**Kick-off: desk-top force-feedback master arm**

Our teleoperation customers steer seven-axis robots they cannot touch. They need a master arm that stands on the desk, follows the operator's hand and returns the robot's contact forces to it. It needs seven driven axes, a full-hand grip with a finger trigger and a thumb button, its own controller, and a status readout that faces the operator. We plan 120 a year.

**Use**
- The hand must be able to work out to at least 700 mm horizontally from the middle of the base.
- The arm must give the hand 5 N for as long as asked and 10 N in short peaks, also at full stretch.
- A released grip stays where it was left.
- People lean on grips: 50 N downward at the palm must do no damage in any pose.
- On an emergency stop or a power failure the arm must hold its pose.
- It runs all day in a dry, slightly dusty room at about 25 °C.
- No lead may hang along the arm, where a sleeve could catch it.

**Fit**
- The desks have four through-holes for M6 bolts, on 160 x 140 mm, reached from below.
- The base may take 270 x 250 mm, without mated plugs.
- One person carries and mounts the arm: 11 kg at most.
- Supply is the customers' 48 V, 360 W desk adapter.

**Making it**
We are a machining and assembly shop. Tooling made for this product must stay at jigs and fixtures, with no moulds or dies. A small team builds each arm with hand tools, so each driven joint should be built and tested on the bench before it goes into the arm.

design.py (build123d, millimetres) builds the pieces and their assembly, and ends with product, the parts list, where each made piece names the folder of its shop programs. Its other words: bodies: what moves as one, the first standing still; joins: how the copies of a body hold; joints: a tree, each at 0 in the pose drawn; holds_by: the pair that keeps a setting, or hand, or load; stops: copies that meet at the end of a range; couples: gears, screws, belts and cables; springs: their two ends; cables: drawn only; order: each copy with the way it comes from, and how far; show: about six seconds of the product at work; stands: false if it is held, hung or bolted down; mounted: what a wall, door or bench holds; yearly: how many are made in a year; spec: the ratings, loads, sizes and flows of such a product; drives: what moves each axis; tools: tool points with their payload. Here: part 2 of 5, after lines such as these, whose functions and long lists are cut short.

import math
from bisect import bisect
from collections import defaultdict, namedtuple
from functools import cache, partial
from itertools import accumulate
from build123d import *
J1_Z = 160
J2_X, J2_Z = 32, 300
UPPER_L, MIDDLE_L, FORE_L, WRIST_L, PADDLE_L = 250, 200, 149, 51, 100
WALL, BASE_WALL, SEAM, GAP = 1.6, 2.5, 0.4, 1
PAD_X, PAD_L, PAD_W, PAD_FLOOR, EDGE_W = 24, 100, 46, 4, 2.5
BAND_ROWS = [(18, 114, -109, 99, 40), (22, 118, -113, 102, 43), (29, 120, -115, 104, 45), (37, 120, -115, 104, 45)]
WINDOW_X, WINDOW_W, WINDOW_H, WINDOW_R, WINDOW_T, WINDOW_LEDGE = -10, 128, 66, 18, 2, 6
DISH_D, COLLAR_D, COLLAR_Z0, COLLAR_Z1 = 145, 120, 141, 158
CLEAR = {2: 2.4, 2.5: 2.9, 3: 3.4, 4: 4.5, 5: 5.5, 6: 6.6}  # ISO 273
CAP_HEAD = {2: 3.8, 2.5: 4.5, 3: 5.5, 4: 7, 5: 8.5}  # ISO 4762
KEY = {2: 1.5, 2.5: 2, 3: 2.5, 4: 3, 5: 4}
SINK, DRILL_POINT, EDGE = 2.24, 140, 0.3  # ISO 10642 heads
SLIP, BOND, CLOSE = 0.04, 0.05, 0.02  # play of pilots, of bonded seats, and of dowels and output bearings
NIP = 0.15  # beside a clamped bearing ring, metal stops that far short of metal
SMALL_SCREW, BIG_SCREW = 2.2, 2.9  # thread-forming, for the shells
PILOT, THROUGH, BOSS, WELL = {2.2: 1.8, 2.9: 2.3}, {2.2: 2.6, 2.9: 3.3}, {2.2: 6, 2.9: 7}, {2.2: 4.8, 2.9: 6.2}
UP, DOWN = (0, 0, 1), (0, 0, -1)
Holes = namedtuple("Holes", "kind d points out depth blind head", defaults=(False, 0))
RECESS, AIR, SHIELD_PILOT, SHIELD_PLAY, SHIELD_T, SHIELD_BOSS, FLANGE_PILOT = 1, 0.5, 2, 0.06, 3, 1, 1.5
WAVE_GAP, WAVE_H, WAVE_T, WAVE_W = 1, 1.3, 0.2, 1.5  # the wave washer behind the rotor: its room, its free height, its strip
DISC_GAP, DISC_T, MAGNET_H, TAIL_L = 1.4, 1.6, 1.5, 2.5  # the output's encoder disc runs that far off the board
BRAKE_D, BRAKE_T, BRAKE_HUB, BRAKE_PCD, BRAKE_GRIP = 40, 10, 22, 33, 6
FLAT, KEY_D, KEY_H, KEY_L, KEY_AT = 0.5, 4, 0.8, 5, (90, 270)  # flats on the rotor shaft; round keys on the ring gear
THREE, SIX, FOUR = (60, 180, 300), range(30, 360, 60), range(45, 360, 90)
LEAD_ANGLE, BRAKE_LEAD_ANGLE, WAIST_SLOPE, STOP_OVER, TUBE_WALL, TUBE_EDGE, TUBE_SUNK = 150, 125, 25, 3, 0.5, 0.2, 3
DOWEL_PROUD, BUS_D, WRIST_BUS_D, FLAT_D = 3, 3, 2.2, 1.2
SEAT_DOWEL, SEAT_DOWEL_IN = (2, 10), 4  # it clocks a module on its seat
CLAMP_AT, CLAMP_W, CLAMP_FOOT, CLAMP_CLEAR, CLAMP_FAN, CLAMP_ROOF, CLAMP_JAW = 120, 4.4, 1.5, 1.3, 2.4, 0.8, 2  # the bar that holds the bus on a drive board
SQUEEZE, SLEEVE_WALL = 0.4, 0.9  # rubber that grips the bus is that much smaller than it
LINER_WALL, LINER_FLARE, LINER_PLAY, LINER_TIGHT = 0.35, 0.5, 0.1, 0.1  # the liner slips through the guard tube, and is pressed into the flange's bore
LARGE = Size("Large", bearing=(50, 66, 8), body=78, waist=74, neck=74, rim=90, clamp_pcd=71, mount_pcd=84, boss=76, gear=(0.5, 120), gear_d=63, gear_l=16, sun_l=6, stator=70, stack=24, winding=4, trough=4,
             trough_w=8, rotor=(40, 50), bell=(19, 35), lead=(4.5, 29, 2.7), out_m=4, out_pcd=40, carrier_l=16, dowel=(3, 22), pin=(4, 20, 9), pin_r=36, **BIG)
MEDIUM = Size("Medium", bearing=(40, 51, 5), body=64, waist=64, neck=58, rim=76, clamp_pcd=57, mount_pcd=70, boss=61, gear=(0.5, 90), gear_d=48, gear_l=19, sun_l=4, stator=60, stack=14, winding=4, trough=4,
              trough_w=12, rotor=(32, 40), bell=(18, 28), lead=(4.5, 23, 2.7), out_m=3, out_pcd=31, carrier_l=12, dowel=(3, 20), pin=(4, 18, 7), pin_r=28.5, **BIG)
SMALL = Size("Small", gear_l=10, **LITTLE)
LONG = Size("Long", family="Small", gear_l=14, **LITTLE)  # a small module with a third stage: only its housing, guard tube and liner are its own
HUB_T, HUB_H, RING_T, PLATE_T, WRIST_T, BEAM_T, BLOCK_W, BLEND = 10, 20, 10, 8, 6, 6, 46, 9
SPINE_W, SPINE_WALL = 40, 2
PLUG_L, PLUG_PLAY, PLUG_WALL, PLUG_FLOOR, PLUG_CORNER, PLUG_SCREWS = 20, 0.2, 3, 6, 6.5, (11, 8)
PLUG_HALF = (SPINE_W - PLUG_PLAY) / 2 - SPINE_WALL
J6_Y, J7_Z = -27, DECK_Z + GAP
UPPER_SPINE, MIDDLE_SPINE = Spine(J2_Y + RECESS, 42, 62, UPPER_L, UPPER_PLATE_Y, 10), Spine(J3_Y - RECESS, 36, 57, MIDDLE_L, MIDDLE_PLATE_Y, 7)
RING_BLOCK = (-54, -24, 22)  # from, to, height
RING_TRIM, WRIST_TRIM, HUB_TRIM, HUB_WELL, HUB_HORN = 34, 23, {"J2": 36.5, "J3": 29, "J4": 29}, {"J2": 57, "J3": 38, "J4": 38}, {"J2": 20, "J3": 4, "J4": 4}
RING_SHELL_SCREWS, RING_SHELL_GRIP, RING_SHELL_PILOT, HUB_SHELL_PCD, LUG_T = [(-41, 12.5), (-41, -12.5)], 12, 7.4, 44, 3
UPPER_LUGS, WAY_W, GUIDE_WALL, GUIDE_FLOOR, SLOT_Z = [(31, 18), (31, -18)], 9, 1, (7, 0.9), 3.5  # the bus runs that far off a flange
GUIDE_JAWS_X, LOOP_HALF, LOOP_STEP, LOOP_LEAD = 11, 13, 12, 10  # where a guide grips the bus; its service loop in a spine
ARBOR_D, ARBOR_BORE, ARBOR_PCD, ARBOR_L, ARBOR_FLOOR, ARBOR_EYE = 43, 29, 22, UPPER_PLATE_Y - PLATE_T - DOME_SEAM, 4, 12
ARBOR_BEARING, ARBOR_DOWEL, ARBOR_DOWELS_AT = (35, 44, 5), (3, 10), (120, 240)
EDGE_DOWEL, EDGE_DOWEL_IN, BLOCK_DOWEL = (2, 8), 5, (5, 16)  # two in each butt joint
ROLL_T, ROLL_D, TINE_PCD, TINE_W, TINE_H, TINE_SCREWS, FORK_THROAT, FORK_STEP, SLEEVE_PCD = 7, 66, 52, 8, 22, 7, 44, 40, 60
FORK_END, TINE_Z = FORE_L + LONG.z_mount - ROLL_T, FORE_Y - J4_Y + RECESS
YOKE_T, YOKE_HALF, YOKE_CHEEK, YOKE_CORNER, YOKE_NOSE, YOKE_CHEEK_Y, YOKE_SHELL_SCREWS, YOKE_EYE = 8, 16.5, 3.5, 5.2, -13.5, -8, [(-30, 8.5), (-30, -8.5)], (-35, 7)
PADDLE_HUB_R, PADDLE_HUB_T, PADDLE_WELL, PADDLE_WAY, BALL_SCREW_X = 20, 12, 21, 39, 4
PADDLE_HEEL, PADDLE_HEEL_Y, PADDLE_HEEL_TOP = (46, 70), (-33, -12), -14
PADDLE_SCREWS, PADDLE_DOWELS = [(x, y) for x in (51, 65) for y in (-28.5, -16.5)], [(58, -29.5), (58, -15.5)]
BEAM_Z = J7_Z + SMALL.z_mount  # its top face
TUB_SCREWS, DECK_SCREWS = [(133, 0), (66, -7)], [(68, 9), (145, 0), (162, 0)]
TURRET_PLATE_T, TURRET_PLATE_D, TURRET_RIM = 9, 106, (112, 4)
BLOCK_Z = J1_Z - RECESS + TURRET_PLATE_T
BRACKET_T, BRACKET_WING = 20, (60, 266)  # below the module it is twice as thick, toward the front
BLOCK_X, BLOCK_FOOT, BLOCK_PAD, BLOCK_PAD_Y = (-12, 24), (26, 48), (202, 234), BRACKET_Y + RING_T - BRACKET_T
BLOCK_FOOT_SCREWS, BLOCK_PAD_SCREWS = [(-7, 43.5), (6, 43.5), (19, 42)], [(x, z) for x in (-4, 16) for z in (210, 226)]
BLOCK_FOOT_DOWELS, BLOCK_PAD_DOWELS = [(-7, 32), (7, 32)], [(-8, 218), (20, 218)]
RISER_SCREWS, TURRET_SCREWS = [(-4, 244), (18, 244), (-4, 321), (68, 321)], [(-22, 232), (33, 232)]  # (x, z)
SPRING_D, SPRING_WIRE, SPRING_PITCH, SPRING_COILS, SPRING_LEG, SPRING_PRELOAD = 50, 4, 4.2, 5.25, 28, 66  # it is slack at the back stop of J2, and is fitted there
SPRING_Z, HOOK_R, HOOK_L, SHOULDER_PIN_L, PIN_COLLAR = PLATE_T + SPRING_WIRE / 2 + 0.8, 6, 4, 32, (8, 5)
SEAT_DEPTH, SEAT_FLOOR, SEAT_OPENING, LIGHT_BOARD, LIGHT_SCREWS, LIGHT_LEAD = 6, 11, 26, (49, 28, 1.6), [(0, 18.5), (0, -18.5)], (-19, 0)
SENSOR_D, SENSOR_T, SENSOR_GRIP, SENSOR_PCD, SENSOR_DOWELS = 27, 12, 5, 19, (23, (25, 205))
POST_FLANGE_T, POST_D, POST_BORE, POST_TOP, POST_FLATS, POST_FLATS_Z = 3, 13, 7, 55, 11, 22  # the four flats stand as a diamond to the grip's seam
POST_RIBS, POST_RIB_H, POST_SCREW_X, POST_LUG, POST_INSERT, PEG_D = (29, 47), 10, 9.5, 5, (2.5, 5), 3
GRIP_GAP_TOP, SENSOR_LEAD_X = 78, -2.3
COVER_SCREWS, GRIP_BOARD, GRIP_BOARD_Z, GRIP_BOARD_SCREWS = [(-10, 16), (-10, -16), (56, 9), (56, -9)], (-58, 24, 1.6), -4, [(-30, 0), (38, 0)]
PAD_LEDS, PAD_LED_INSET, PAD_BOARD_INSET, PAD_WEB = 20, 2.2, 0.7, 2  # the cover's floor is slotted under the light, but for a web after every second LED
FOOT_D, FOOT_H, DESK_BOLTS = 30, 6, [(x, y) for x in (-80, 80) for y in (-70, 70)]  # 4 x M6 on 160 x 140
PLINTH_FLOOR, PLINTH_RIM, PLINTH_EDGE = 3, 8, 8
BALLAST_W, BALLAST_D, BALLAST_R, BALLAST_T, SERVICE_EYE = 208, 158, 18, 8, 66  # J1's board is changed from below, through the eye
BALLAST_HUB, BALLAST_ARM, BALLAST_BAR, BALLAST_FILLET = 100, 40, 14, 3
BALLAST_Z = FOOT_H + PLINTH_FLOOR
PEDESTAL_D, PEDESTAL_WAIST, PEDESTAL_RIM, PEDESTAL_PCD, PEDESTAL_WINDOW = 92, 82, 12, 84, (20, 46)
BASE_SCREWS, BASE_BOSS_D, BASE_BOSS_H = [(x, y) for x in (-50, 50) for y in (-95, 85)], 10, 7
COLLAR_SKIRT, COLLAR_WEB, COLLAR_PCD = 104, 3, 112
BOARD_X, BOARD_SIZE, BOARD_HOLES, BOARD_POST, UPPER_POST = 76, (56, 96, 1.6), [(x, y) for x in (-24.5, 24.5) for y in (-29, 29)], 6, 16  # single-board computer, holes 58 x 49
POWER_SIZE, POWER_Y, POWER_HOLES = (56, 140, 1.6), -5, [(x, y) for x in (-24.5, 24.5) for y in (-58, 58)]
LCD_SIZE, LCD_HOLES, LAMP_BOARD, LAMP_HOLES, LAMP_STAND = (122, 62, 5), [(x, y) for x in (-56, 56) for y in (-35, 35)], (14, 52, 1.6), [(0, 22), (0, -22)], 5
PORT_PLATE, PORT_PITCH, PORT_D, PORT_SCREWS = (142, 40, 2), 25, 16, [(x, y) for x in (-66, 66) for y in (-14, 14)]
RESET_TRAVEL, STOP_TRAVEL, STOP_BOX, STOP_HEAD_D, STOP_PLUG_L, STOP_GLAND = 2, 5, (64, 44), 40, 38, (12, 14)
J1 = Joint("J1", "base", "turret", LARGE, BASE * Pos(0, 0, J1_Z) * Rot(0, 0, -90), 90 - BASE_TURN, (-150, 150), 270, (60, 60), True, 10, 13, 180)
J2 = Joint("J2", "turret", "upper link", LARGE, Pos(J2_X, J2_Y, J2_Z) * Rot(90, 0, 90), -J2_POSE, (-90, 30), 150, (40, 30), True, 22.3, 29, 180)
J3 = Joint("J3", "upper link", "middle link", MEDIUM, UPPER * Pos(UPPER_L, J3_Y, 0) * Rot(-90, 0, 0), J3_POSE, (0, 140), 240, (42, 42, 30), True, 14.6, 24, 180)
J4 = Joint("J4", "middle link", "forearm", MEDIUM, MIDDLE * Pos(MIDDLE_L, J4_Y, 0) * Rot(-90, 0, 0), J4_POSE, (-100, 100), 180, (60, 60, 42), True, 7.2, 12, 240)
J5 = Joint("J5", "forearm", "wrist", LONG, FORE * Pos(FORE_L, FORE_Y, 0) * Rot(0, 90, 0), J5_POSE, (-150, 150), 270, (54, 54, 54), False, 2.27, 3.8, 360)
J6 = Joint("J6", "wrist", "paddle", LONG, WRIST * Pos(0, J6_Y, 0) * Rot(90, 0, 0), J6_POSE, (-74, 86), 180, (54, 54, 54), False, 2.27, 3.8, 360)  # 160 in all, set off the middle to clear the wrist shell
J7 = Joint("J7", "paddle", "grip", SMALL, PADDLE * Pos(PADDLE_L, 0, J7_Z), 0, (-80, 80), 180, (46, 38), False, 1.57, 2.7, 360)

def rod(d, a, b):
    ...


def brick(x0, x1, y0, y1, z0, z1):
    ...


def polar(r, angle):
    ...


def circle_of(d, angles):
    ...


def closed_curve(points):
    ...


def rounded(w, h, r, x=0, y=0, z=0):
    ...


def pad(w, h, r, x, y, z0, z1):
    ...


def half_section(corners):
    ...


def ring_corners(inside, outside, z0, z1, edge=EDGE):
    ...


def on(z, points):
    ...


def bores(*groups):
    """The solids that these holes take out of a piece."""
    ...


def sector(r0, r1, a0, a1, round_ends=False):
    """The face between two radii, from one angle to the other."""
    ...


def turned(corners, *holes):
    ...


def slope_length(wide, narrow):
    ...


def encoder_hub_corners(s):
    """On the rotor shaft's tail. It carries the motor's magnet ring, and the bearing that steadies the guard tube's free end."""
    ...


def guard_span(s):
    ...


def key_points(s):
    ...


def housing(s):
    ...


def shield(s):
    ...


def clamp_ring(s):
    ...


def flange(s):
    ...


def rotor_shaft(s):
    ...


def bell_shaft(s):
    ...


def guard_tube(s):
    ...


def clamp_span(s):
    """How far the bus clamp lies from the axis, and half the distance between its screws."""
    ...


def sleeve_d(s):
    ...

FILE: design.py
def bus_clamp(s):
    """A bar from post to post that bridges the cores where they fan out to their plug, toward which X points. Its jaws, beside the board's eye, pinch the sleeve on the bus."""
    (x, half), (start, end), level = clamp_span(s), s.sleeve, sleeve_d(s) / 2
    with BuildPart() as bar:
        with BuildSketch():
            with Locations((x, 0)):
                SlotCenterToCenter(2 * half, CLAMP_W, rotation=90)
            Polygon((start, -level - CLAMP_JAW), (x, -s.fan - 3), (x, s.fan + 3), (start, level + CLAMP_JAW), align=None)
            with Locations((x, half), (x, -half)):
                Circle(CLEAR[2] / 2, mode=Mode.SUBTRACT)
        extrude(amount=2 * level + CLAMP_ROOF)
        cut(brick(0, 2 * x, 4 - half, half - 4, 0, CLAMP_CLEAR), *(brick(0, 2 * x, *sorted((side * (half - 2.4), side * 2 * half)), CLAMP_FOOT, 9) for side in (1, -1)))
        add(brick(start, end, -level - CLAMP_JAW, level + CLAMP_JAW, 0, 2 * level + CLAMP_ROOF))
        cut(brick(end, 2 * x, -s.fan, s.fan, 0, CLAMP_FAN), rod(sleeve_d(s) - SQUEEZE, (0, 0, level), (2 * x, 0, level)), brick(0, 2 * x, -0.7 * level, 0.7 * level, 0, level))
    return bar.part


def liner(s):
    """It covers the whole way through guard tube and flange, and its flare the tube's edge."""
    bore, flare, start = s.liner - 2 * LINER_WALL, s.guard + 0.6, guard_span(s)[0]
    return turned([(bore, 0, 0.2), (s.liner, 0), (s.liner, start), (flare, start), (flare, start - LINER_FLARE), (bore, start - LINER_FLARE, 0.4)])


def round_board(d, eye, thickness, holes, hole_d):
    with BuildPart() as board:
        with BuildSketch():
            Circle(d / 2)
            Circle(eye / 2, mode=Mode.SUBTRACT)
            with Locations(*holes):
                Circle(hole_d / 2, mode=Mode.SUBTRACT)
        extrude(amount=thickness)
    return board.part


def make_large_housing():
    return housing(LARGE)


def make_large_shield():
    return shield(LARGE)


def make_large_clamp_ring():
    return clamp_ring(LARGE)


def make_large_flange():
    return flange(LARGE)


def make_large_rotor_shaft():
    return bell_shaft(LARGE)


def make_large_guard_tube():
    return guard_tube(LARGE)


def make_medium_housing():
    return housing(MEDIUM)


def make_medium_shield():
    return shield(MEDIUM)


def make_medium_clamp_ring():
    return clamp_ring(MEDIUM)


def make_medium_flange():
    return flange(MEDIUM)


def make_medium_rotor_shaft():
    return bell_shaft(MEDIUM)


def make_medium_guard_tube():
    return guard_tube(MEDIUM)


def make_small_housing():
    return housing(SMALL)


def make_small_shield():
    return shield(SMALL)


def make_small_clamp_ring():
    return clamp_ring(SMALL)


def make_small_flange():
    return flange(SMALL)


def make_small_rotor_shaft():
    return rotor_shaft(SMALL)


def make_small_guard_tube():
    return guard_tube(SMALL)


def make_long_housing():
    return housing(LONG)


def make_long_guard_tube():
    return guard_tube(LONG)


def make_drive_encoder_hub():
    return turned(encoder_hub_corners(LARGE))


def make_wrist_drive_encoder_hub():
    return turned(encoder_hub_corners(SMALL))


def make_drive_bus_clamp():
    return bus_clamp(LARGE)


def make_wrist_drive_bus_clamp():
    return bus_clamp(SMALL)


def make_drive_board():
    return round_board(*LARGE.board, circle_of(LARGE.post_pcd, THREE), 2.2)


def make_wrist_drive_board():
    return round_board(*SMALL.board, circle_of(SMALL.post_pcd, THREE), 2.2)


# ---------------------------------------------------------------- bought parts of a module
def stator(s):
    d, bore, back = s.stator - BOND, s.rotor[1] + 1, s.z_back
    return turned([(bore + 2, s.z_stack + s.winding, 1), (d - 3, s.z_stack + s.winding, 1), (d - 3, s.z_stack), (d, s.z_stack, EDGE), (d, back, EDGE), (d - 3, back),
                   (d - 3, back - s.winding, 1), (bore + 2, back - s.winding, 1), (bore + 2, back), (bore, back), (bore, s.z_stack), (bore + 2, s.z_stack)])


def rotor(s):
    return turned(ring_corners(*s.rotor, s.z_back, s.z_stack))


def bearing_ring(bore, outside, width, outer, split=None):
    split, play = split or bore + (outside - bore) * 0.32, 0.2 * outer
    corners = ring_corners(split + 2 * play, outside, 0, width) if outer else ring_corners(bore, split, 0, width)
    face, crest, low, high = split + 2 * play, split + 1.2 + play, width / 3 - play / 4, 2 * width / 3 + play / 4
    race = [(face, low), (crest, low), (crest, high), (face, high)]
    return turned(corners + race if outer else corners[:2] + race[::-1] + corners[2:])


def output_ring(s, outer):
    return bearing_ring(*s.bearing, outer, s.race - 0.2)


def wave_washer(s):
    outside, swing = s.journal[1] / 2 - 0.2, (WAVE_H - WAVE_T) / 2
    rims = [closed_curve([(*polar(r, a), (WAVE_GAP - WAVE_T) / 2 + swing * math.cos(math.radians(3 * a))) for a in range(0, 360, 15)]).edge() for r in (outside - WAVE_W, outside)]
    with BuildPart() as washer:
        add(Solid.extrude(Face.make_surface_from_curves(*rims), (0, 0, WAVE_T)))
    return washer.part


def ratio(j):
    return math.prod(1 + j.size.gear[1] / teeth for teeth in j.suns)


def sun_d(j):
    return j.size.gear[0] * (j.suns[0] + 2)


def ring_gear(s):
    with BuildPart() as gear:
        add(turned(ring_corners(s.gear[0] * (s.gear[1] - 2), s.gear_d - BOND, s.z_web, s.z_gear - AIR)))
        with BuildSketch(Plane.XY.offset(s.z_gear - AIR)):
            with Locations(*key_points(s)):
                Circle((KEY_D - BOND) / 2)
            Circle(s.gear_d / 2 - 0.5, mode=Mode.SUBTRACT)
        extrude(amount=-KEY_L)
    return gear.part


def carrier_holes(s):
    return Holes("drill", s.carrier_m, on(s.z_foot - NIP, circle_of(s.out_pcd, s.carrier_at)), UP, s.carrier_hold + 0.8 - FLANGE_PILOT - NIP)


def carrier(j):
    s = j.size
    d, room, wall, floor = s.head - 0.4, sun_d(j) + 1, s.z_sun + AIR, s.z_foot - NIP
    dowel_hole = carrier_holes(s)._replace(d=s.dowel[0] + CLOSE, points=on(floor, circle_of(s.out_pcd, [s.dowel_at])))
    return turned([(s.guard + 1, floor), (s.bearing[0], floor), (s.bearing[0], s.z_gear, EDGE), (d, s.z_gear, EDGE), (d, s.z_web + AIR, EDGE), (room, s.z_web + AIR), (room, wall), (s.guard + 1, wall)],
                  carrier_holes(s), dowel_hole)


def flatted_hub(bore, outside, z0, z1):
    with BuildPart() as hub:
        add(turned(ring_corners(bore, outside, z0, z1)))
        add(rod(bore + 1, (0, 0, z0 + EDGE), (0, 0, z1 - EDGE)) & brick((bore + BOND) / 2 - FLAT, bore, -bore, bore, z0, z1))
    return hub.part


def sun(j):
    return flatted_hub(j.size.hub, sun_d(j), j.size.z_web + AIR, j.size.z_sun)


def brake_body():
    return turned(ring_corners(BRAKE_HUB + 0.6, BRAKE_D, -BRAKE_T, 0), Holes("bored", 2.5, on(-BRAKE_T, circle_of(BRAKE_PCD, THREE)), DOWN, BRAKE_T, head=BRAKE_T - BRAKE_GRIP))


def brake_hub():
    return flatted_hub(LARGE.hub, BRAKE_HUB, LARGE.z_hub - LARGE.z_boss, -AIR)


def motor_magnet(s):
    return turned(ring_corners(*s.magnet, 0, MAGNET_H, 0.2))


def output_magnet(s):
    """A steel disc with the tracks on its face; its boss stops on the inner ring of the guard tube's bearing."""
    bore, boss = s.guard + CLOSE, s.guard + 1.2
    return turned([(bore, 0, 0.2), (boss, 0), (boss, -AIR), (s.disc, -AIR), (s.disc, -AIR - DISC_T), (bore, -AIR - DISC_T)])


def pin_top(s):
    return s.z_bearing - s.pin[2] + s.pin[1]


def stop_pad(s):
    return turned(ring_corners(s.pin[0] - 0.2, s.pin[0] + 2 * s.pad, s.z_clamp, pin_top(s), 0.1))


def pin_collar():
    return turned(ring_corners(LARGE.pin[0] + BOND, PIN_COLLAR[0], 0, PIN_COLLAR[1]))


# ---------------------------------------------------------------- standard parts
def screw(d, length, head, key):
    """A screw whose head has that half section, with a hexagon socket."""
    top = max(z for _, z in head)
    with BuildPart() as piece:
        revolve(half_section([(0, top), *head, (d, -length, 0.12 * d), (0, -length)]), Axis.Z)
        with BuildSketch(Plane.XY.offset(top)):
            RegularPolygon(key / 2, 6, major_radius=False)
        extrude(amount=-0.4 * d, mode=Mode.SUBTRACT)
    return piece.part


def cap_screw(d, length):
    return screw(d, length, [(CAP_HEAD[d] - 0.15 * d, d), (CAP_HEAD[d], 0.9 * d), (CAP_HEAD[d], 0), (d, 0)], KEY[d])


def sunk_screw(d, length):
    return screw(d, length, [(SINK * d, 0), (d, -0.62 * d)], 0.65 * d)


def button_screw(d, length):
    return screw(d, length, [(0.8 * d, 0.55 * d), (1.75 * d, 0.22 * d), (1.9 * d, 0.08 * d), (1.9 * d, 0), (d, 0)], 0.62 * d)


def tapping_screw(d, length):
    with BuildPart() as piece:
        revolve(half_section([(0, 0.83 * d), (1.25 * d, 0.83 * d), (1.9 * d, 0.45 * d), (1.9 * d, 0), (d, 0), (d, 0.8 * d - length), (0.2 * d, -length), (0, -length)]), Axis.Z)
        with BuildSketch(Plane.XY.offset(0.83 * d)):
            Rectangle(d, 0.25 * d)
            Rectangle(0.25 * d, d)
        extrude(amount=-0.4 * d, mode=Mode.SUBTRACT)
    return piece.part


def dowel(d, length):
    return turned([(0, length), (d, length, 0.1 * d), (d, 0, 0.1 * d), (0, 0)])


def standoff(d, length):
    """A hexagon post with a stud below and a thread above."""
    with BuildPart() as post:
        with BuildSketch():
            RegularPolygon(0.88 * d, 6, major_radius=False)
        extrude(amount=length)
        Cylinder(d / 2, 1.75 * d, align=(Align.CENTER, Align.CENTER, Align.MAX))
        with Locations((0, 0, length)):
            Hole(d / 2, min(2.4 * d, length - 0.8))
    return post.part


def grommet(d, length, cable=None):
    """A rubber sleeve with a rim, for a hole of that size; a relief grommet closes on its cable."""
    bore = cable or d - 1.3
    return turned([(bore, 0.6, 0.2), (d + 1, 0.6, 0.2), (d + 1, 0), (d + 0.2, 0), (d + 0.2, -length, 0.2), (bore, -length)])


def insert(d, length):
    return turned(ring_corners(d, d + 1, -length, 0, 0.1))


# ================================================================ skeleton
# A hub lies on a joint's flange: its face z = 0 is toward the module, and X runs along its link. A ring plate carries a module's shield on its top face.
def stop_sweep(j):
    """The angles between which the stop pin moves, seen from the hub."""
    return j.clock - j.limits[1] - STOP_OVER, j.clock - j.limits[0] + STOP_OVER


def stop_track(j):
    half = j.size.pin[0] / 2 + j.size.pad + 0.4
    back = math.degrees(0.4 / j.size.pin_r)
    start, end = stop_sweep(j)
    return j.size.pin_r - half, j.size.pin_r + half, start + back, end - back


def stop_groove(j):
    return sector(*stop_track(j), round_ends=True)


def stop_notch(j):
    """The stop pin's track, open outward."""
    inside, outside, start, end = stop_track(j)
    over = math.degrees(math.asin((outside - inside) / 2 / j.size.pin_r))
    with BuildSketch() as notch:
        add(sector(inside, outside + 8, start - over, end + over))
        fillet(notch.vertices().sort_by_distance((0, 0))[:2], j.size.corner)
    return notch.sketch


def groove_depth(j):
    return pin_top(j.size) + RECESS + AIR


def hub_holes(j, thickness, head=0):
    s = j.size
    return [Holes("bored" if head else "clear", s.out_m, on(thickness, circle_of(s.out_pcd, s.ring)), UP, thickness, head=head),
            Holes("drill", s.dowel[0] + 0.1, on(thickness, circle_of(s.out_pcd, [s.dowel_at])), UP, thickness)]


def mount_holes(j, thickness, depth=None):
    return Holes("tap", j.size.mount_m, on(thickness, circle_of(j.size.mount_pcd, [j.clock + a for a in j.size.mounts])), UP, depth or thickness, bool(depth))


def seat_dowel_hole(thickness, j):
    return Holes("ream", SEAT_DOWEL[0] + CLOSE, on(thickness, [polar(j.size.mount_pcd / 2, j.clock + j.size.seat_dowel_at)]), UP, thickness)


def dowel_holes(size, points, out, depth, blind=True):
    return Holes("ream", size[0] + CLOSE, points, out, depth + 0.2 * blind, blind)


def plate(outline, thickness, holes):
    with BuildPart() as piece:
        extrude(outline, thickness, dir=UP)
        add(bores(*holes), mode=Mode.SUBTRACT)
    return piece.part


def across(x0, x1, z0, z1):
    """What is milled off right across a fitting."""
    return brick(x0, x1, -99, 99, z0, z1)


def blended(sketch, points, radius=BLEND):
    """Rounds a sketch's corners at those points and at their mirror images."""
    fillet([sketch.vertices().sort_by_distance((x, side * y))[0] for x, y in points for side in (1, -1)], radius)


def mirrored(side):
    return side + [(x, -y) for x, y in side[::-1]]


def plug_side(start, way):
    """From a fitting's axis to the chamfered tip of its plug."""
    tip = start + way * PLUG_L
    return [(0, PLUG_HALF), (tip - way, PLUG_HALF), (tip, PLUG_HALF - 1)]


def plug_pocket(start, way, middle=0):
    """It leaves the plug a floor and two walls, and the block a web."""
    near = start + way * PLUG_WALL
    return pad(2 * PLUG_L, 2 * (PLUG_HALF - PLUG_WALL), PLUG_CORNER, near + way * PLUG_L, 0, -HUB_H, middle + PLUG_HALF - PLUG_FLOOR)


def plug_points(start, way):
    return [(start + way * PLUG_SCREWS[0], side * PLUG_SCREWS[1]) for side in (1, -1)]


def plug_taps(start, way, middle=0):
    return Holes("tap", 4, on(middle + PLUG_HALF, plug_points(start, way)), UP, PLUG_FLOOR)


def way_slot(x0, x1, top, width=WAY_W):
    """The bus's way through a fitting, from below. Its round ends lie about x0 and x1."""
    with BuildPart() as slot:
        with BuildSketch(Plane.XY.offset(-HUB_H)):
            with Locations(((x0 + x1) / 2, 0)):
                SlotCenterToCenter(abs(x1 - x0), width)
        extrude(amount=HUB_H + top)
    return slot.part


def hub_outline(j, side):
    s = j.size
    r = s.pin_r + s.pin[0] / 2 + 2.5
    with BuildSketch() as outline:
        Circle(r)
        Rectangle(200, 2 * HUB_TRIM[j.name], mode=Mode.INTERSECT)
        Polygon(*mirrored(side)[::-1], align=None)
        blended(outline, [(math.sqrt(r ** 2 - side[0][1] ** 2), side[0][1]), *(p for p, q in zip(side[1:], side[2:]) if q[1] > p[1])])
        add(stop_notch(j), mode=Mode.SUBTRACT)
    return outline.sketch


def deep_hub(j, side, thickness, low, end, holes, *cuts):
    """A plate on the flange, and a block in front of the screws' well that reaches round it in two horns. Beyond the module the block also goes down to `low`."""
    s = j.size
    with BuildPart() as piece:
        extrude(Pos(0, 0, low) * hub_outline(j, side), HUB_H - low, dir=UP)
        with BuildSketch(Plane.XY.offset(thickness)):
            Rectangle(200, 200)
            with Locations((HUB_HORN[j.name], 0)):
                Rectangle(200, BLOCK_W, align=(Align.MIN, Align.CENTER), mode=Mode.SUBTRACT)
            with Locations((end, 0)):
                Rectangle(200, 200, align=(Align.MIN, Align.CENTER), mode=Mode.SUBTRACT)
            Circle(HUB_WELL[j.name] / 2)
        extrude(amount=HUB_H, mode=Mode.SUBTRACT)
        cut(across(-99, s.body / 2 + 1.5, low, 0), rod(s.head, (0, 0, 0), (0, 0, RECESS)), way_slot(0, end + 12, thickness + 1), *cuts, *bores(*holes))
    return piece.part


def spine_hub(j, spine, thickness, holes):
    return deep_hub(j, plug_side(spine.start, 1), thickness, -PLUG_HALF, spine.start, holes, across(spine.start, 99, PLUG_HALF, HUB_H), plug_pocket(spine.start, 1))

def shoulder_hub_holes():
    return [*hub_holes(J2, PLATE_T, head=4), plug_taps(UPPER_SPINE.start, 1),
            Holes("tap", 3, on(PLATE_T, circle_of(ARBOR_PCD, THREE)), UP, PLATE_T),
            Holes("tap", 3, on(HUB_H, UPPER_LUGS), UP, 6.5, True),
            dowel_holes(ARBOR_DOWEL, on(PLATE_T, circle_of(ARBOR_PCD, ARBOR_DOWELS_AT)), UP, PLATE_T, False)]


def make_shoulder_hub():
    return spine_hub(J2, UPPER_SPINE, PLATE_T, shoulder_hub_holes())


def shell_seats():
    """Where a back shell's bosses stand on its hub: two on the horns, one on the plate."""
    return [(x, y, HUB_H if x > 0 else HUB_T) for x, y in circle_of(HUB_SHELL_PCD, THREE)]


def shell_taps():
    return [Holes("tap", 3, [p for p in shell_seats() if p[2] == z], UP, 6.5, True) for z in (HUB_H, HUB_T)]


def elbow_hub_holes():
    return [*hub_holes(J3, HUB_T), *shell_taps(), plug_taps(MIDDLE_SPINE.start, 1)]


def make_elbow_hub():
    return spine_hub(J3, MIDDLE_SPINE, HUB_T, elbow_hub_holes())


def tine_points(*offsets):
    return [(FORK_END, side * TINE_PCD / 2, TINE_Z + z) for side in (1, -1) for z in offsets]


def fork_holes():
    return [*hub_holes(J4, HUB_T), *shell_taps(), Holes("tap", 4, tine_points(-TINE_SCREWS, TINE_SCREWS), (1, 0, 0), 10, True), dowel_holes(EDGE_DOWEL, tine_points(0), (1, 0, 0), EDGE_DOWEL_IN)]


def make_forearm_fork():
    inner, outer, neck = (TINE_PCD - TINE_W) / 2, (TINE_PCD + TINE_W) / 2, BLOCK_W / 2 - 3
    low, top = TINE_Z - TINE_H / 2, TINE_Z + TINE_H / 2
    with BuildSketch(Plane.XY.offset(low)) as throat:
        Polygon(*mirrored([(FORK_END + 1, inner), (FORK_THROAT + 28, inner), (FORK_THROAT, inner - 11)]), align=None)
        blended(throat, [(FORK_THROAT + 28, inner), (FORK_THROAT, inner - 11)], PLUG_CORNER)
    side = [(0, neck), (FORK_STEP, neck), (FORK_THROAT + 28, outer), (FORK_END, outer)]
    return deep_hub(J4, side, HUB_T, low, FORK_STEP, fork_holes(), across(FORK_STEP, FORK_END + 1, top, HUB_H), Solid.extrude(throat.sketch.face(), (0, 0, HUB_H - low)))


def cable_guide(s):
    """An open channel that lines a hub's keyhole. The bus is drawn in over its jaws, and its sleeve then pressed down between them."""
    level, eye, (start, floor) = RECESS + SLOT_Z, s.keyhole - 0.2, GUIDE_FLOOR
    half, throat, jaws_end = eye / 2 - GUIDE_WALL, 0.35 * sleeve_d(s), GUIDE_JAWS_X + s.sleeve[1] - s.sleeve[0]
    with BuildPart() as guide:
        with BuildSketch(Plane.XY.offset(RECESS)):
            Circle(eye / 2)
            Rectangle(s.guide_l, eye, align=(Align.MIN, Align.CENTER))
            Circle(half, mode=Mode.SUBTRACT)
            Rectangle(start, 2 * half, align=(Align.MIN, Align.CENTER), mode=Mode.SUBTRACT)
        extrude(amount=PLATE_T - RECESS)
        cut(*(brick(*span, -half, half, RECESS + floor, PLATE_T) for span in ((0, GUIDE_JAWS_X), (jaws_end, s.guide_l))))
        cut(rod(sleeve_d(s) - SQUEEZE, (GUIDE_JAWS_X, 0, level), (jaws_end, 0, level)), brick(GUIDE_JAWS_X, jaws_end, -throat, throat, level, PLATE_T))
    return guide.part


def make_cable_guide():
    return cable_guide(LARGE)


def ring_middle(spine):
    """The tube's middle line, in its ring plate."""
    return spine.y - spine.plate_y + RING_T


def ring_plate_holes(spine, j):
    top = RING_BLOCK[2]
    return [mount_holes(j, RING_T, 6.5), dowel_holes(SEAT_DOWEL, seat_dowel_hole(RING_T, j).points, UP, SEAT_DOWEL_IN), plug_taps(-spine.short, -1, ring_middle(spine)),
            Holes("bored", 3, on(top, RING_SHELL_SCREWS), UP, top + spine.front, head=top + spine.front - RING_SHELL_GRIP)]


def ring_plate(spine, j):
    """A ring under the module's shield, and a block on both its faces from there to the plug."""
    (back, nose, top), middle, r = RING_BLOCK, ring_middle(spine), MEDIUM.rim / 2 + 0.5
    with BuildPart() as piece:
        with BuildSketch(Plane.XY.offset(-spine.front)) as outline:
            Circle(r)
            Rectangle(200, 2 * RING_TRIM, mode=Mode.INTERSECT)
            Polygon(*mirrored(plug_side(-spine.short, -1)), align=None)
            blended(outline, [(-math.sqrt(r ** 2 - PLUG_HALF ** 2), PLUG_HALF)], 3 * BLEND)
            Circle(MEDIUM.boss / 2, mode=Mode.SUBTRACT)
        extrude(amount=spine.front + middle + PLUG_HALF)
        cut(across(back, 99, top, 99), across(3 - r, 99, RING_T, top), rod(2 * r + 1, (0, 0, RING_T), (0, 0, top)))
        cut(across(nose, 99, -spine.front, 0), across(-99, -spine.short, -spine.front, middle - PLUG_HALF))
        if middle > PLUG_HALF:
            cut(across(-99, back + 2, -spine.front, 0))
        cut(plug_pocket(-spine.short, -1, middle), way_slot(-r - WAY_W / 2 - 1, -spine.short - PLUG_L, RING_T + 3), *bores(*ring_plate_holes(spine, j)))
    return piece.part


def make_ring_plate():
    return ring_plate(UPPER_SPINE, J3)


def make_middle_ring_plate():
    return ring_plate(MIDDLE_SPINE, J4)


def spine_holes(spine, hub_side):
    """In the link's frame, about the tube's middle line. The floor of the ring plate's plug lies against the back wall, that of the hub's against the wall on hub_side."""
    ends = ((plug_points(spine.start, 1), hub_side), (plug_points(spine.length - spine.short, -1), 1))
    return [Holes("clear", 4, [(x, side * SPINE_W / 2, z) for x, z in points], (0, side, 0), SPINE_WALL) for points, side in ends]


def spine_tube(spine, hub_side):
    with BuildPart() as tube:
        with BuildSketch(Plane.YZ.offset(spine.start)):
            Rectangle(SPINE_W, SPINE_W)
            Rectangle(SPINE_W - 2 * SPINE_WALL, SPINE_W - 2 * SPINE_WALL, mode=Mode.SUBTRACT)
        extrude(amount=spine.length - spine.short - spine.start)
        add(bores(*spine_holes(spine, hub_side)), mode=Mode.SUBTRACT)
    return tube.part


def make_upper_spine():
    return spine_tube(UPPER_SPINE, -1)


def make_middle_spine():
    return spine_tube(MIDDLE_SPINE, 1)


def roll_mount_corners():
    return ring_corners(SMALL.boss, ROLL_D, 0, ROLL_T)


def roll_mount_holes():
    tines = lambda z, *offsets: [(side * TINE_PCD / 2, y, z) for side in (1, -1) for y in offsets]
    return [mount_holes(J5, ROLL_T), Holes("sunk", 4, tines(ROLL_T, -TINE_SCREWS, TINE_SCREWS), UP, ROLL_T), Holes("tap", 2.5, on(ROLL_T, circle_of(SLEEVE_PCD, (90, 270))), UP, ROLL_T),
            seat_dowel_hole(ROLL_T, J5), dowel_holes(EDGE_DOWEL, tines(0, 0), DOWN, EDGE_DOWEL[1] - EDGE_DOWEL_IN)]


def make_roll_mount():
    return turned(roll_mount_corners(), *roll_mount_holes())


YOKE_Y = J6_Y - LONG.z_mount  # the face that J6 stands on


def yoke_foot():
    """The frame of a hub on J5's flange, in the yoke."""
    return within(ring_frame(J6, YOKE_T), hub_frame(J5))


def wrist_yoke_holes():
    foot = [h._replace(points=[tuple((yoke_foot() * Pos(x, y, 0)).position) for x, y, _ in h.points], out=(-1, 0, 0)) for h in hub_holes(J5, WRIST_T)]
    ring = [mount_holes(J6, YOKE_T), seat_dowel_hole(YOKE_T, J6), *(Holes("drill", d, on(YOKE_T, points), UP, YOKE_T) for d, points in ((THROUGH[SMALL_SCREW], YOKE_SHELL_SCREWS), (YOKE_EYE[1], [(YOKE_EYE[0], 0)])))]
    return [*(h._replace(points=[(x, y, 0) for x, y, _ in h.points], out=DOWN) for h in ring), *foot, foot[1]._replace(d=SMALL.guard, points=[tuple(yoke_foot().position)])]


def make_wrist_yoke():
    """One piece from the flange of J5 to the shield of J6: a foot, a ring plate, and two cheeks that join them."""
    end, r, axis = -RECESS - WRIST_L, SMALL.rim / 2 + 0.5, YOKE_T + YOKE_Y
    top = axis - YOKE_NOSE
    with BuildPart() as yoke:
        with BuildSketch() as outline:
            Circle(r)
            Rectangle(200, 2 * WRIST_TRIM, mode=Mode.INTERSECT)
            Rectangle(-end, 2 * YOKE_HALF, align=(Align.MAX, Align.CENTER))
            blended(outline, [(-math.sqrt(r ** 2 - YOKE_HALF ** 2), YOKE_HALF)])
            Circle(SMALL.boss / 2, mode=Mode.SUBTRACT)
        extrude(amount=top)
        cut(across(end + WRIST_T + 3, 99, axis - YOKE_CHEEK_Y, top), across(2.5 - r, 99, YOKE_T, top))
        cut(pad(2 * r, 2 * (YOKE_HALF - YOKE_CHEEK), YOKE_CORNER, end + WRIST_T + r, 0, YOKE_T, top))
        cut(yoke_foot() * rod(SMALL.head, (0, 0, 0), (0, 0, RECESS)), yoke_foot() * Solid.extrude(stop_groove(J5), (0, 0, groove_depth(J5))), *bores(*wrist_yoke_holes()))
    return yoke.part


PADDLE_HUB_Y = J6_Y + RECESS  # its face toward the module


def paddle_hub_holes():
    heel = lambda points: [(x, BEAM_Z, PADDLE_HUB_Y - y) for x, y in points]
    return [*hub_holes(J6, WRIST_T), Holes("tap", 3, heel(PADDLE_SCREWS), (0, -1, 0), 7, True), dowel_holes(EDGE_DOWEL, heel(PADDLE_DOWELS), (0, -1, 0), EDGE_DOWEL_IN),
            Holes("tap", 2.5, [(BALL_SCREW_X, -PADDLE_HUB_R, PADDLE_HUB_T / 2)], (0, -1, 0), 6, True)]


def make_paddle_hub():
    """A thick arm from the flange of J6 to a wide heel, on which the beam is bolted."""
    (heel, toe), (top, low) = PADDLE_HEEL, (PADDLE_HUB_Y - y for y in PADDLE_HEEL_Y)
    knee, brow = (heel - 16, -PADDLE_HUB_R), (PADDLE_WAY + 2, 10)
    with BuildPart() as piece:
        with BuildSketch(Plane.XY.offset(low)) as outline:
            Circle(stop_track(J6)[0])
            Polygon((-6, -PADDLE_HUB_R), knee, (heel, BEAM_Z), (toe, BEAM_Z), (toe, PADDLE_HEEL_TOP), brow, (0, PADDLE_HUB_R + 2), align=None)
            fillet(outline.vertices().sort_by_distance(knee)[0], BLEND)
            add(stop_notch(J6), mode=Mode.SUBTRACT)
        extrude(amount=PADDLE_HUB_T - low)
        cut(across(-99, heel - 6, low, 0), brick(0, 99, PADDLE_HEEL_TOP + 6, 99, low, 0), across(heel, 99, top, PADDLE_HUB_T))
        cut(rod(SMALL.head, (0, 0, 0), (0, 0, RECESS)), rod(PADDLE_WELL, (0, 0, WRIST_T), (0, 0, PADDLE_HUB_T)))
        cut(way_slot(0, SMALL.guide_l - 1, PADDLE_HUB_T, SMALL.keyhole), way_slot(SMALL.guide_l - WAY_W / 2, PADDLE_WAY, PLATE_T + 0.5), *bores(*paddle_hub_holes()))
    return piece.part


def make_paddle_cable_guide():
    return cable_guide(SMALL)


def paddle_beam_outline():
    (heel, toe), (near, far) = (x - PADDLE_L for x in PADDLE_HEEL), PADDLE_HEEL_Y
    with BuildSketch() as outline:
        Circle(SMALL.rim / 2 + 0.5)
        Rectangle(200, 2 * WRIST_TRIM, mode=Mode.INTERSECT)
        Polygon((heel, near), (toe - 4, near), (-12, -WRIST_TRIM + 1), (-12, 6), (-27, 6), (-38, -3), (heel, far), align=None)
        with Locations((TUB_SCREWS[0][0] - PADDLE_L - 6, 0)):
            SlotOverall(22, 10)
        Circle(SMALL.boss / 2, mode=Mode.SUBTRACT)
    return outline.sketch


def paddle_beam_holes():
    here = lambda points, z: [(x - PADDLE_L, y, z) for x, y in points]
    return [mount_holes(J7, BEAM_T), Holes("drill", THROUGH[SMALL_SCREW], here(TUB_SCREWS, BEAM_T), UP, BEAM_T), seat_dowel_hole(BEAM_T, J7),
            dowel_holes(EDGE_DOWEL, here(PADDLE_DOWELS, BEAM_T), UP, EDGE_DOWEL[1] - EDGE_DOWEL_IN), Holes("sunk", 3, here(PADDLE_SCREWS, 0), DOWN, BEAM_T)]


def make_paddle_beam():
    return plate(paddle_beam_outline(), BEAM_T, paddle_beam_holes())


def grip_post_corners():
    foot = GAP + SENSOR_T
    return [(POST_BORE, POST_TOP, 0.5), (POST_D, POST_TOP, 0.5), (POST_D, foot + POST_FLANGE_T), (SENSOR_D, foot + POST_FLANGE_T, EDGE), (SENSOR_D, foot, EDGE), (POST_BORE, foot, 0.5)]


def sensor_taps():
    return circle_of(SENSOR_PCD, range(0, 360, 90))


def grip_post_holes():
    return [Holes("clear", 2.5, on(GAP + SENSOR_T, sensor_taps()), DOWN, POST_FLANGE_T), dowel_holes(EDGE_DOWEL, on(GAP + SENSOR_T, circle_of(*SENSOR_DOWELS)), DOWN, POST_FLANGE_T, False),
            Holes("drill", PEG_D, [(0, -POST_D / 2, z) for z in POST_RIBS], (0, -1, 0), POST_D)]


def post_square():
    return Face(Wire.make_polygon(circle_of(POST_FLATS * math.sqrt(2), range(0, 360, 90))))


def make_grip_post():
    with BuildPart() as post:
        add(turned(grip_post_corners(), *grip_post_holes()))
        with BuildSketch(Plane.XY.offset(POST_FLATS_Z)):
            Circle(POST_D)
            add(post_square(), mode=Mode.SUBTRACT)
        extrude(amount=POST_TOP, mode=Mode.SUBTRACT)
    return post.part


def post_grommet():
    """For the bus and the sensor's lead, side by side."""
    with BuildPart() as piece:
        add(grommet(POST_BORE, 4, WRIST_BUS_D - SQUEEZE))
        cut(rod(FLAT_D - 0.1, (SENSOR_LEAD_X, 0, -5), (SENSOR_LEAD_X, 0, 1)))
    return piece.part


def force_sensor():
    """Its skirt is centred on the flange of J7."""
    corners = [(POST_BORE, SENSOR_T, EDGE), (SENSOR_D, SENSOR_T, EDGE), (SENSOR_D, -RECESS, EDGE), (SMALL.head, -RECESS, EDGE), (SMALL.head, 0), (POST_BORE, 0, EDGE)]
    return turned(corners, Holes("bored", 2.5, on(SENSOR_T, circle_of(SMALL.out_pcd, FOUR)), UP, SENSOR_T, head=SENSOR_T - SENSOR_GRIP),
                  Holes("drill", 2.5, on(SENSOR_T, sensor_taps()), UP, 6.5), Holes("drill", EDGE_DOWEL[0] + CLOSE, on(SENSOR_T, circle_of(*SENSOR_DOWELS)), UP, EDGE_DOWEL_IN),
                  Holes("drill", SMALL.dowel[0] + 0.1, on(0, circle_of(SMALL.out_pcd, [SMALL.dowel_at])), DOWN, 4))


def turret_plate_corners():
    rim, step = TURRET_RIM[0], TURRET_PLATE_T - TURRET_RIM[1]
    return [(12, TURRET_PLATE_T, EDGE), (rim, TURRET_PLATE_T, EDGE), (rim, step, EDGE), (TURRET_PLATE_D, step), (TURRET_PLATE_D, 0, EDGE), (LARGE.head, 0, EDGE), (LARGE.head, RECESS), (12, RECESS, EDGE)]


def turret_plate_holes():
    return [*hub_holes(J1, TURRET_PLATE_T), dowel_holes(BLOCK_DOWEL, on(TURRET_PLATE_T, BLOCK_FOOT_DOWELS), UP, TURRET_PLATE_T, False),
            Holes("bored", 4, on(0, BLOCK_FOOT_SCREWS), DOWN, TURRET_PLATE_T, head=4.5)]


def make_turret_plate():
    with BuildPart() as piece:
        revolve(half_section(turret_plate_corners()), Axis.Z)
        extrude(stop_groove(J1), groove_depth(J1), dir=UP, mode=Mode.SUBTRACT)
        add(bores(*turret_plate_holes()), mode=Mode.SUBTRACT)
    return piece.part


def block_outline():
    """The shoulder block's side, as (y, z)."""
    (front, back), (low, top) = BLOCK_FOOT, BLOCK_PAD
    with BuildSketch() as outline:
        Polygon((front, BLOCK_Z), (back, BLOCK_Z), (back, low - 14), (BLOCK_PAD_Y, low), (BLOCK_PAD_Y, top), (BLOCK_PAD_Y - 16, top), (front + 4, low), (front, BLOCK_Z + 8), align=None)
        fillet(outline.vertices().sort_by_distance((back, low - 14))[0], 10)
    return outline.sketch


def block_holes():
    return [Holes("tap", 4, on(BLOCK_Z, BLOCK_FOOT_SCREWS), DOWN, 9, True), Holes("tap", 4, [(x, BLOCK_PAD_Y, z) for x, z in BLOCK_PAD_SCREWS], (0, 1, 0), 11.5, True),
            dowel_holes(BLOCK_DOWEL, on(BLOCK_Z, BLOCK_FOOT_DOWELS), DOWN, BLOCK_DOWEL[1] / 2), dowel_holes(BLOCK_DOWEL, [(x, BLOCK_PAD_Y, z) for x, z in BLOCK_PAD_DOWELS], (0, 1, 0), BLOCK_DOWEL[1] / 2)]


def make_shoulder_block():
    with BuildPart() as block:
        extrude(Plane.YZ.offset(BLOCK_X[0]) * block_outline(), BLOCK_X[1] - BLOCK_X[0], dir=(1, 0, 0))
        add(bores(*block_holes()), mode=Mode.SUBTRACT)
    return block.part


def on_bracket(points):
    """Points (x, z) of the turret as the shoulder bracket has them."""
    return [(z - J2_Z, J2_X - x) for x, z in points]


def bracket_holes():
    return [mount_holes(J2, RING_T), seat_dowel_hole(RING_T, J2), Holes("tap", 3, on(0, on_bracket(RISER_SCREWS)), DOWN, 6.5, True),
            dowel_holes(BLOCK_DOWEL, on(BRACKET_T, on_bracket(BLOCK_PAD_DOWELS)), UP, BLOCK_DOWEL[1] / 2), Holes("bored", 4, on(0, on_bracket(BLOCK_PAD_SCREWS)), DOWN, BRACKET_T, head=BRACKET_T - RING_T)]


def make_shoulder_bracket():
    (left, right), (low, top), r = BLOCK_X, BLOCK_PAD, LARGE.rim / 2
    with BuildPart() as bracket:
        with BuildSketch() as outline:
            Circle(r)
            Polygon(*on_bracket([(left, low), (right, low), (right, top - 10), BRACKET_WING, (J2_X, J2_Z), (left, J2_Z)]), align=None)
            fillet(outline.vertices().sort_by_distance(on_bracket([(right, top - 10)])[0])[0], 2 * BLEND)
            Circle(LARGE.boss / 2, mode=Mode.SUBTRACT)
        extrude(amount=BRACKET_T)
        cut(rod(2 * r + 1, (0, 0, RING_T), (0, 0, BRACKET_T)), across(-r / 2, 99, RING_T, BRACKET_T), brick(-99, 0, -99, -r / 3, RING_T, BRACKET_T), *bores(*bracket_holes()))
    return bracket.part


def arbor_corners():
    """A cup. The spring's first coil, which stands still with the turret, runs on the ball bearing at its foot."""
    seat, shoulder = ARBOR_BEARING[0] - CLOSE, ARBOR_BEARING[2] + AIR
    return [(ARBOR_BORE, ARBOR_L, 0.5), (ARBOR_D, ARBOR_L, 0.5), (ARBOR_D, shoulder + AIR, 0.5), (seat + 2.5, shoulder + AIR), (seat + 2.5, shoulder), (seat, shoulder), (seat, 0, EDGE),
            (ARBOR_EYE, 0, 0.5), (ARBOR_EYE, ARBOR_FLOOR, 0.5), (ARBOR_BORE, ARBOR_FLOOR)]


def arbor_holes():
    return [Holes("clear", 3, on(0, circle_of(ARBOR_PCD, THREE)), DOWN, ARBOR_FLOOR), dowel_holes(ARBOR_DOWEL, on(0, circle_of(ARBOR_PCD, ARBOR_DOWELS_AT)), DOWN, ARBOR_FLOOR, False),
            Holes("tap", 2.5, on(ARBOR_L, LIGHT_SCREWS), UP, 6, True)]


def hook_slot():
    """The slot in the arbor's rim that the spring's hook pulls on, and its depth."""
    x, near, far = SPRING_D / 2 - HOOK_R, SPRING_WIRE / 2 - HOOK_R, -HOOK_R - SPRING_WIRE / 2 - 0.5
    with BuildSketch() as slot:
        with BuildLine():
            Polyline((x - near, 0), (ARBOR_D / 2 + 7, 0), (ARBOR_D / 2 + 7, far), (ARBOR_BORE / 2 - 6, far), (ARBOR_BORE / 2 - 6, near), (x, near))
            TangentArc((x, near), (x - near, 0), tangent=(1, 0))
        make_face()
    return Rot(0, 0, spring_angles()[1]) * slot.sketch, round(PLATE_T + ARBOR_L - SPRING_Z - SPRING_PITCH * SPRING_COILS + SPRING_WIRE / 2 + 0.3, 1)


def make_spring_arbor():
    slot, depth = hook_slot()
    with BuildPart() as arbor:
        add(turned(arbor_corners(), *arbor_holes()))
        extrude(Pos(0, 0, ARBOR_L) * slot, depth, dir=DOWN, mode=Mode.SUBTRACT)
    return arbor.part


def spring_angles():
    """Where the balance spring's leg and its hook leave the coil, on the shoulder hub. The leg lies on the stop pin of J2, under a collar."""
    start = J2.clock - J2.pose - math.degrees(math.acos((SPRING_D + SPRING_WIRE + LARGE.pin[0]) / 2 / LARGE.pin_r))
    return start, start - 360 * SPRING_COILS


def spring_path():
    """Leg, coil, and the bend and the tip of the hook."""
    start, end = spring_angles()
    coil = Pos(0, 0, SPRING_Z) * Rot(0, 0, start) * Edge.make_helix(SPRING_PITCH, SPRING_PITCH * SPRING_COILS, SPRING_D / 2, lefthand=True)
    leg, onward, inward = Vector(*polar(SPRING_LEG, start - 90)), Vector(*polar(1, end - 90)), Vector(*polar(1, end + 180))
    bend = Edge.make_tangent_arc(coil @ 1, onward, coil @ 1 + (onward + inward) * HOOK_R)
    return [Edge.make_line(coil @ 0 - leg, coil @ 0), coil, bend, Edge.make_line(bend @ 1, bend @ 1 + inward * HOOK_L)]


def make_balance_spring():
    leg, coil, *hook = spring_path()
    arcs = round(8 * SPRING_COILS)
    path = Wire([leg, *(coil.trim(k / arcs, (k + 1) / arcs) for k in range(arcs)), *hook])
    with BuildPart() as spring:
        with BuildSketch(Plane(leg @ 0, z_dir=leg % 0)):
            Circle(SPRING_WIRE / 2)
        sweep(path=path, transition=Transition.TRANSFORMED)
    return spring.part


# ================================================================ base
def plinth_outline(inset=0):
    _, half, front, back, corner = BAND_ROWS[0]
    return Face(rounded(2 * (half - inset), back - front - 2 * inset, corner - inset, 0, (front + back) / 2))


def pedestal_feet():
    return circle_of(PEDESTAL_PCD, FOUR)


def plinth_holes():
    return [Holes("clear", d, on(BALLAST_Z, points), UP, PLINTH_FLOOR) for d, points in ((6, DESK_BOLTS), (4, BASE_SCREWS + pedestal_feet()))]


def make_plinth():
    with BuildPart() as plinth:
        extrude(Pos(0, 0, FOOT_H) * plinth_outline(), BAND_ROWS[0][0] - FOOT_H, dir=UP)
        chamfer(plinth.edges().group_by(Axis.Z)[0], PLINTH_EDGE)
        extrude(Pos(0, 0, BALLAST_Z) * plinth_outline(PLINTH_RIM), BAND_ROWS[0][0], dir=UP, mode=Mode.SUBTRACT)
        cut(rod(SERVICE_EYE, (0, 0, 0), (0, 0, BALLAST_Z + 1)), *bores(*plinth_holes()))
    return plinth.part


def board_posts(side):
    return [(side * BOARD_X + x, y) for x, y in (BOARD_HOLES if side > 0 else POWER_HOLES)]


def ballast_outline():
    """A cross from the pedestal to the desk bolts, with a bar under each pair of the boards' posts."""
    with BuildSketch() as outline:
        Circle(BALLAST_HUB / 2)
        for x, y in DESK_BOLTS[:2]:
            Rectangle(2 * BALLAST_W, BALLAST_ARM, rotation=math.degrees(math.atan(y / x)))
        with Locations(*((side * BOARD_X, y) for side in (1, -1) for _, y in board_posts(side)[:2])):
            Rectangle(BOARD_SIZE[0], BALLAST_BAR)
        RectangleRounded(BALLAST_W, BALLAST_D, BALLAST_R, mode=Mode.INTERSECT)
        fillet(outline.vertices().filter_by(lambda v: abs(v.X) < BOARD_X and abs(v.Y) < BALLAST_HUB / 2), BALLAST_FILLET)
        Circle(SERVICE_EYE / 2, mode=Mode.SUBTRACT)
    return outline.sketch


def ballast_holes():
    return [Holes("tap", 6, on(BALLAST_T, DESK_BOLTS), UP, BALLAST_T), Holes("clear", 4, on(BALLAST_T, pedestal_feet()), UP, BALLAST_T),
            Holes("tap", 2.5, on(BALLAST_T, board_posts(1) + board_posts(-1)), UP, BALLAST_T)]


def make_ballast():
    return plate(ballast_outline(), BALLAST_T, ballast_holes())


def pedestal_corners():
    foot, top, slope = BALLAST_Z + BALLAST_T, J1_Z + LARGE.z_mount, slope_length(PEDESTAL_D, PEDESTAL_WAIST)
    return [(LARGE.boss, top, 0.5), (PEDESTAL_D, top, 0.5), (PEDESTAL_D, top - PEDESTAL_RIM + 3), (PEDESTAL_WAIST, top - PEDESTAL_RIM + 3 - slope), (PEDESTAL_WAIST, foot + PEDESTAL_RIM + 3),
            (PEDESTAL_D, foot + PEDESTAL_RIM), (PEDESTAL_D, foot, 0.5), (LARGE.boss, foot, 0.5)]


def pedestal_holes():
    top = J1_Z + LARGE.z_mount
    on_top = lambda angles: on(top, circle_of(LARGE.mount_pcd, [J1.clock - 90 + a for a in angles]))
    return [Holes("tap", 3, on_top(LARGE.mounts), UP, 6.5, True), dowel_holes(SEAT_DOWEL, on_top([LARGE.seat_dowel_at]), UP, SEAT_DOWEL_IN),
            Holes("tap", 4, on(BALLAST_Z + BALLAST_T, pedestal_feet()), DOWN, 10.5, True),
            *(Holes("drill", PEDESTAL_WINDOW[0], [(side * PEDESTAL_WAIST / 2, 0, PEDESTAL_WINDOW[1])], (side, 0, 0), 6) for side in (1, -1))]


def make_pedestal():
    return turned(pedestal_corners(), *pedestal_holes())

def collar_corners():
    bore = LARGE.body + 0.6
    return [(bore, COLLAR_Z1, EDGE), (COLLAR_D, COLLAR_Z1, 0.5), (COLLAR_D, COLLAR_Z0, EDGE), (COLLAR_SKIRT, COLLAR_Z0, EDGE), (COLLAR_SKIRT, COLLAR_Z1 - COLLAR_WEB), (bore, COLLAR_Z1 - COLLAR_WEB, 1)]


def collar_holes():
    return [Holes("tap", 3, on(COLLAR_Z0, circle_of(COLLAR_PCD, (90, 210, 330))), DOWN, 7, True)]


def make_collar():
    return turned(collar_corners(), *collar_holes())


def flat_piece(w, h, thickness, corner, holes=(), y=0):
    """A rounded rectangle with groups of holes (diameter, points)."""
    with BuildPart() as piece:
        with BuildSketch():
            with Locations((0, y)):
                RectangleRounded(w, h, corner)
            for d, points in holes:
                with Locations(*points):
                    Circle(d / 2, mode=Mode.SUBTRACT)
        extrude(amount=thickness)
    return piece.part


def make_display_window():
    return flat_piece(WINDOW_W, WINDOW_H, WINDOW_T, WINDOW_R)


def port_points():
    return [((k - 2) * PORT_PITCH, 0) for k in range(5)]


def make_port_plate():
    return flat_piece(*PORT_PLATE, 4, [(PORT_D + 0.4, port_points()), (THROUGH[BIG_SCREW], PORT_SCREWS)])


def make_power_board():
    return flat_piece(*POWER_SIZE, 3, [(2.7, POWER_HOLES)], POWER_Y)


def make_controller_board():
    return flat_piece(*BOARD_SIZE, 3, [(2.7, BOARD_HOLES)])


def make_lamp_board():
    return flat_piece(*LAMP_BOARD, 2, [(2.7, LAMP_HOLES)])


def grip_board_outline():
    """An oval that reaches under the pad's light, with a tongue for the thumb switch."""
    back, width, _ = GRIP_BOARD
    with BuildSketch() as outline:
        with Locations((PAD_X, 0)):
            SlotOverall(PAD_L - 2 * PAD_BOARD_INSET, PAD_W - 2 * PAD_BOARD_INSET)
        RectangleRounded(-back, width, 6, align=(Align.MAX, Align.CENTER))
        blended(outline, [(PAD_X - PAD_L / 2 + 4, width / 2)], 3)
        for d, points in ((2.7, GRIP_BOARD_SCREWS), (BOSS[SMALL_SCREW] + 0.8, COVER_SCREWS)):
            with Locations(*points):
                Circle(d / 2, mode=Mode.SUBTRACT)
    return outline.sketch


def make_grip_board():
    with BuildPart() as board:
        extrude(grip_board_outline(), GRIP_BOARD[2], dir=UP)
    return board.part


def make_light_board():
    return round_board(*LIGHT_BOARD, LIGHT_SCREWS, 2.7)


def rubber_foot():
    return turned([(CLEAR[6], FOOT_H), (FOOT_D, FOOT_H), (FOOT_D - 1, 0, 0.8), (CLEAR[6], 0)])


def computer():
    with BuildPart() as unit:
        add(flat_piece(56, 85, 1.6, 3, [(2.7, BOARD_HOLES)]))
        add([brick(-18, 18, -22, 16, 1.6, 12), brick(-24, -8, 34, 42.5, 1.6, 15), brick(-4, 22, 34, 42.5, 1.6, 9), brick(-12, 12, -41, -36, 1.6, 5), brick(20, 25, -25, 25, 1.6, 10)])  # heat sink, Ethernet, USB, display socket, header
    return unit.part


def display():
    w, h, thickness = LCD_SIZE
    with BuildPart() as unit:
        add(flat_piece(w, h + 16, 1.6, 3, [(THROUGH[SMALL_SCREW], LCD_HOLES)]))
        add([brick(-w / 2, w / 2, -h / 2, h / 2, 1.6, 1.6 + thickness), brick(34, 54, -4, 4, -3, 0)])
    return unit.part


def panel_socket(pins):
    """An M16 panel socket with that many contacts, its flange on z = 0."""
    with BuildPart() as socket:
        revolve(half_section([(0, 1), (12, 1), (12, 7), (15, 7, 0.5), (15, 2), (19, 2, 0.4), (19, 0), (PORT_D, 0), (PORT_D, -10, 0.5), (13, -10), (13, -15), (0, -15)]), Axis.Z)
        with Locations((0, 0, 3)), PolarLocations(3.5, pins):
            Cylinder(0.5, 5)
    return socket.part


def stop_plug():
    return turned([(0, STOP_PLUG_L), (8, STOP_PLUG_L, 1), (13, 26), (13, 14), (15, 14, 0.5), (15, 7, 0.5), (12, 7), (12, 2, 0.4), (8.6, 2), (8.6, 6), (0, 6)])


def reset_body():
    return turned([(12.4, 5), (19, 5, 0.5), (19, 0), (PORT_D, 0), (PORT_D, -10, 0.5), (14, -10), (14, -26), (0, -26), (0, -RESET_TRAVEL - 5), (12.4, -RESET_TRAVEL - 5)])


def reset_head():
    return turned([(0, 5 + RESET_TRAVEL), (12, 5 + RESET_TRAVEL, 0.5), (12, -5), (0, -5)])


def stop_body():
    (side, high), (gland_d, gland_z) = STOP_BOX, STOP_GLAND
    with BuildPart() as box:
        with BuildSketch():
            RectangleRounded(side, side, 8)
        extrude(amount=high)
        fillet(box.edges().group_by(Axis.Z)[-1], 3)
        add([rod(30, (0, 0, high), (0, 0, high + 8)), rod(gland_d, (0, 0, gland_z), (-side / 2 - gland_d, 0, gland_z))])
        cut(rod(16.4, (0, 0, high - 5 - STOP_TRAVEL), (0, 0, high + 9)))
    return box.part


def stop_head():
    high = STOP_BOX[1]
    under = high + 9 + STOP_TRAVEL
    return turned([(0, under + 13), (STOP_HEAD_D / 2, under + 12), (STOP_HEAD_D, under + 7, 1), (STOP_HEAD_D, under, 1), (16, under), (16, high - 5), (0, high - 5)])


def panel_nut():
    with BuildPart() as nut:
        with BuildSketch():
            RegularPolygon(9.5, 6, major_radius=False, rotation=30)
            Circle(PORT_D / 2, mode=Mode.SUBTRACT)
        extrude(amount=3)
    return nut.part


# ================================================================ shells
def cut(*solids):
    add(list(solids), mode=Mode.SUBTRACT)


def beyond_y(y, side, x=0):
    return brick(x - 75, x + 75, *sorted((y, y + 110 * side)), -80, 80)


def face_frame(x, y, side):
    """On a drum's face: Z points out of it, to that side in Y."""
    return Pos(x, y, 0) * Rot(-90 * side, 0, 0)
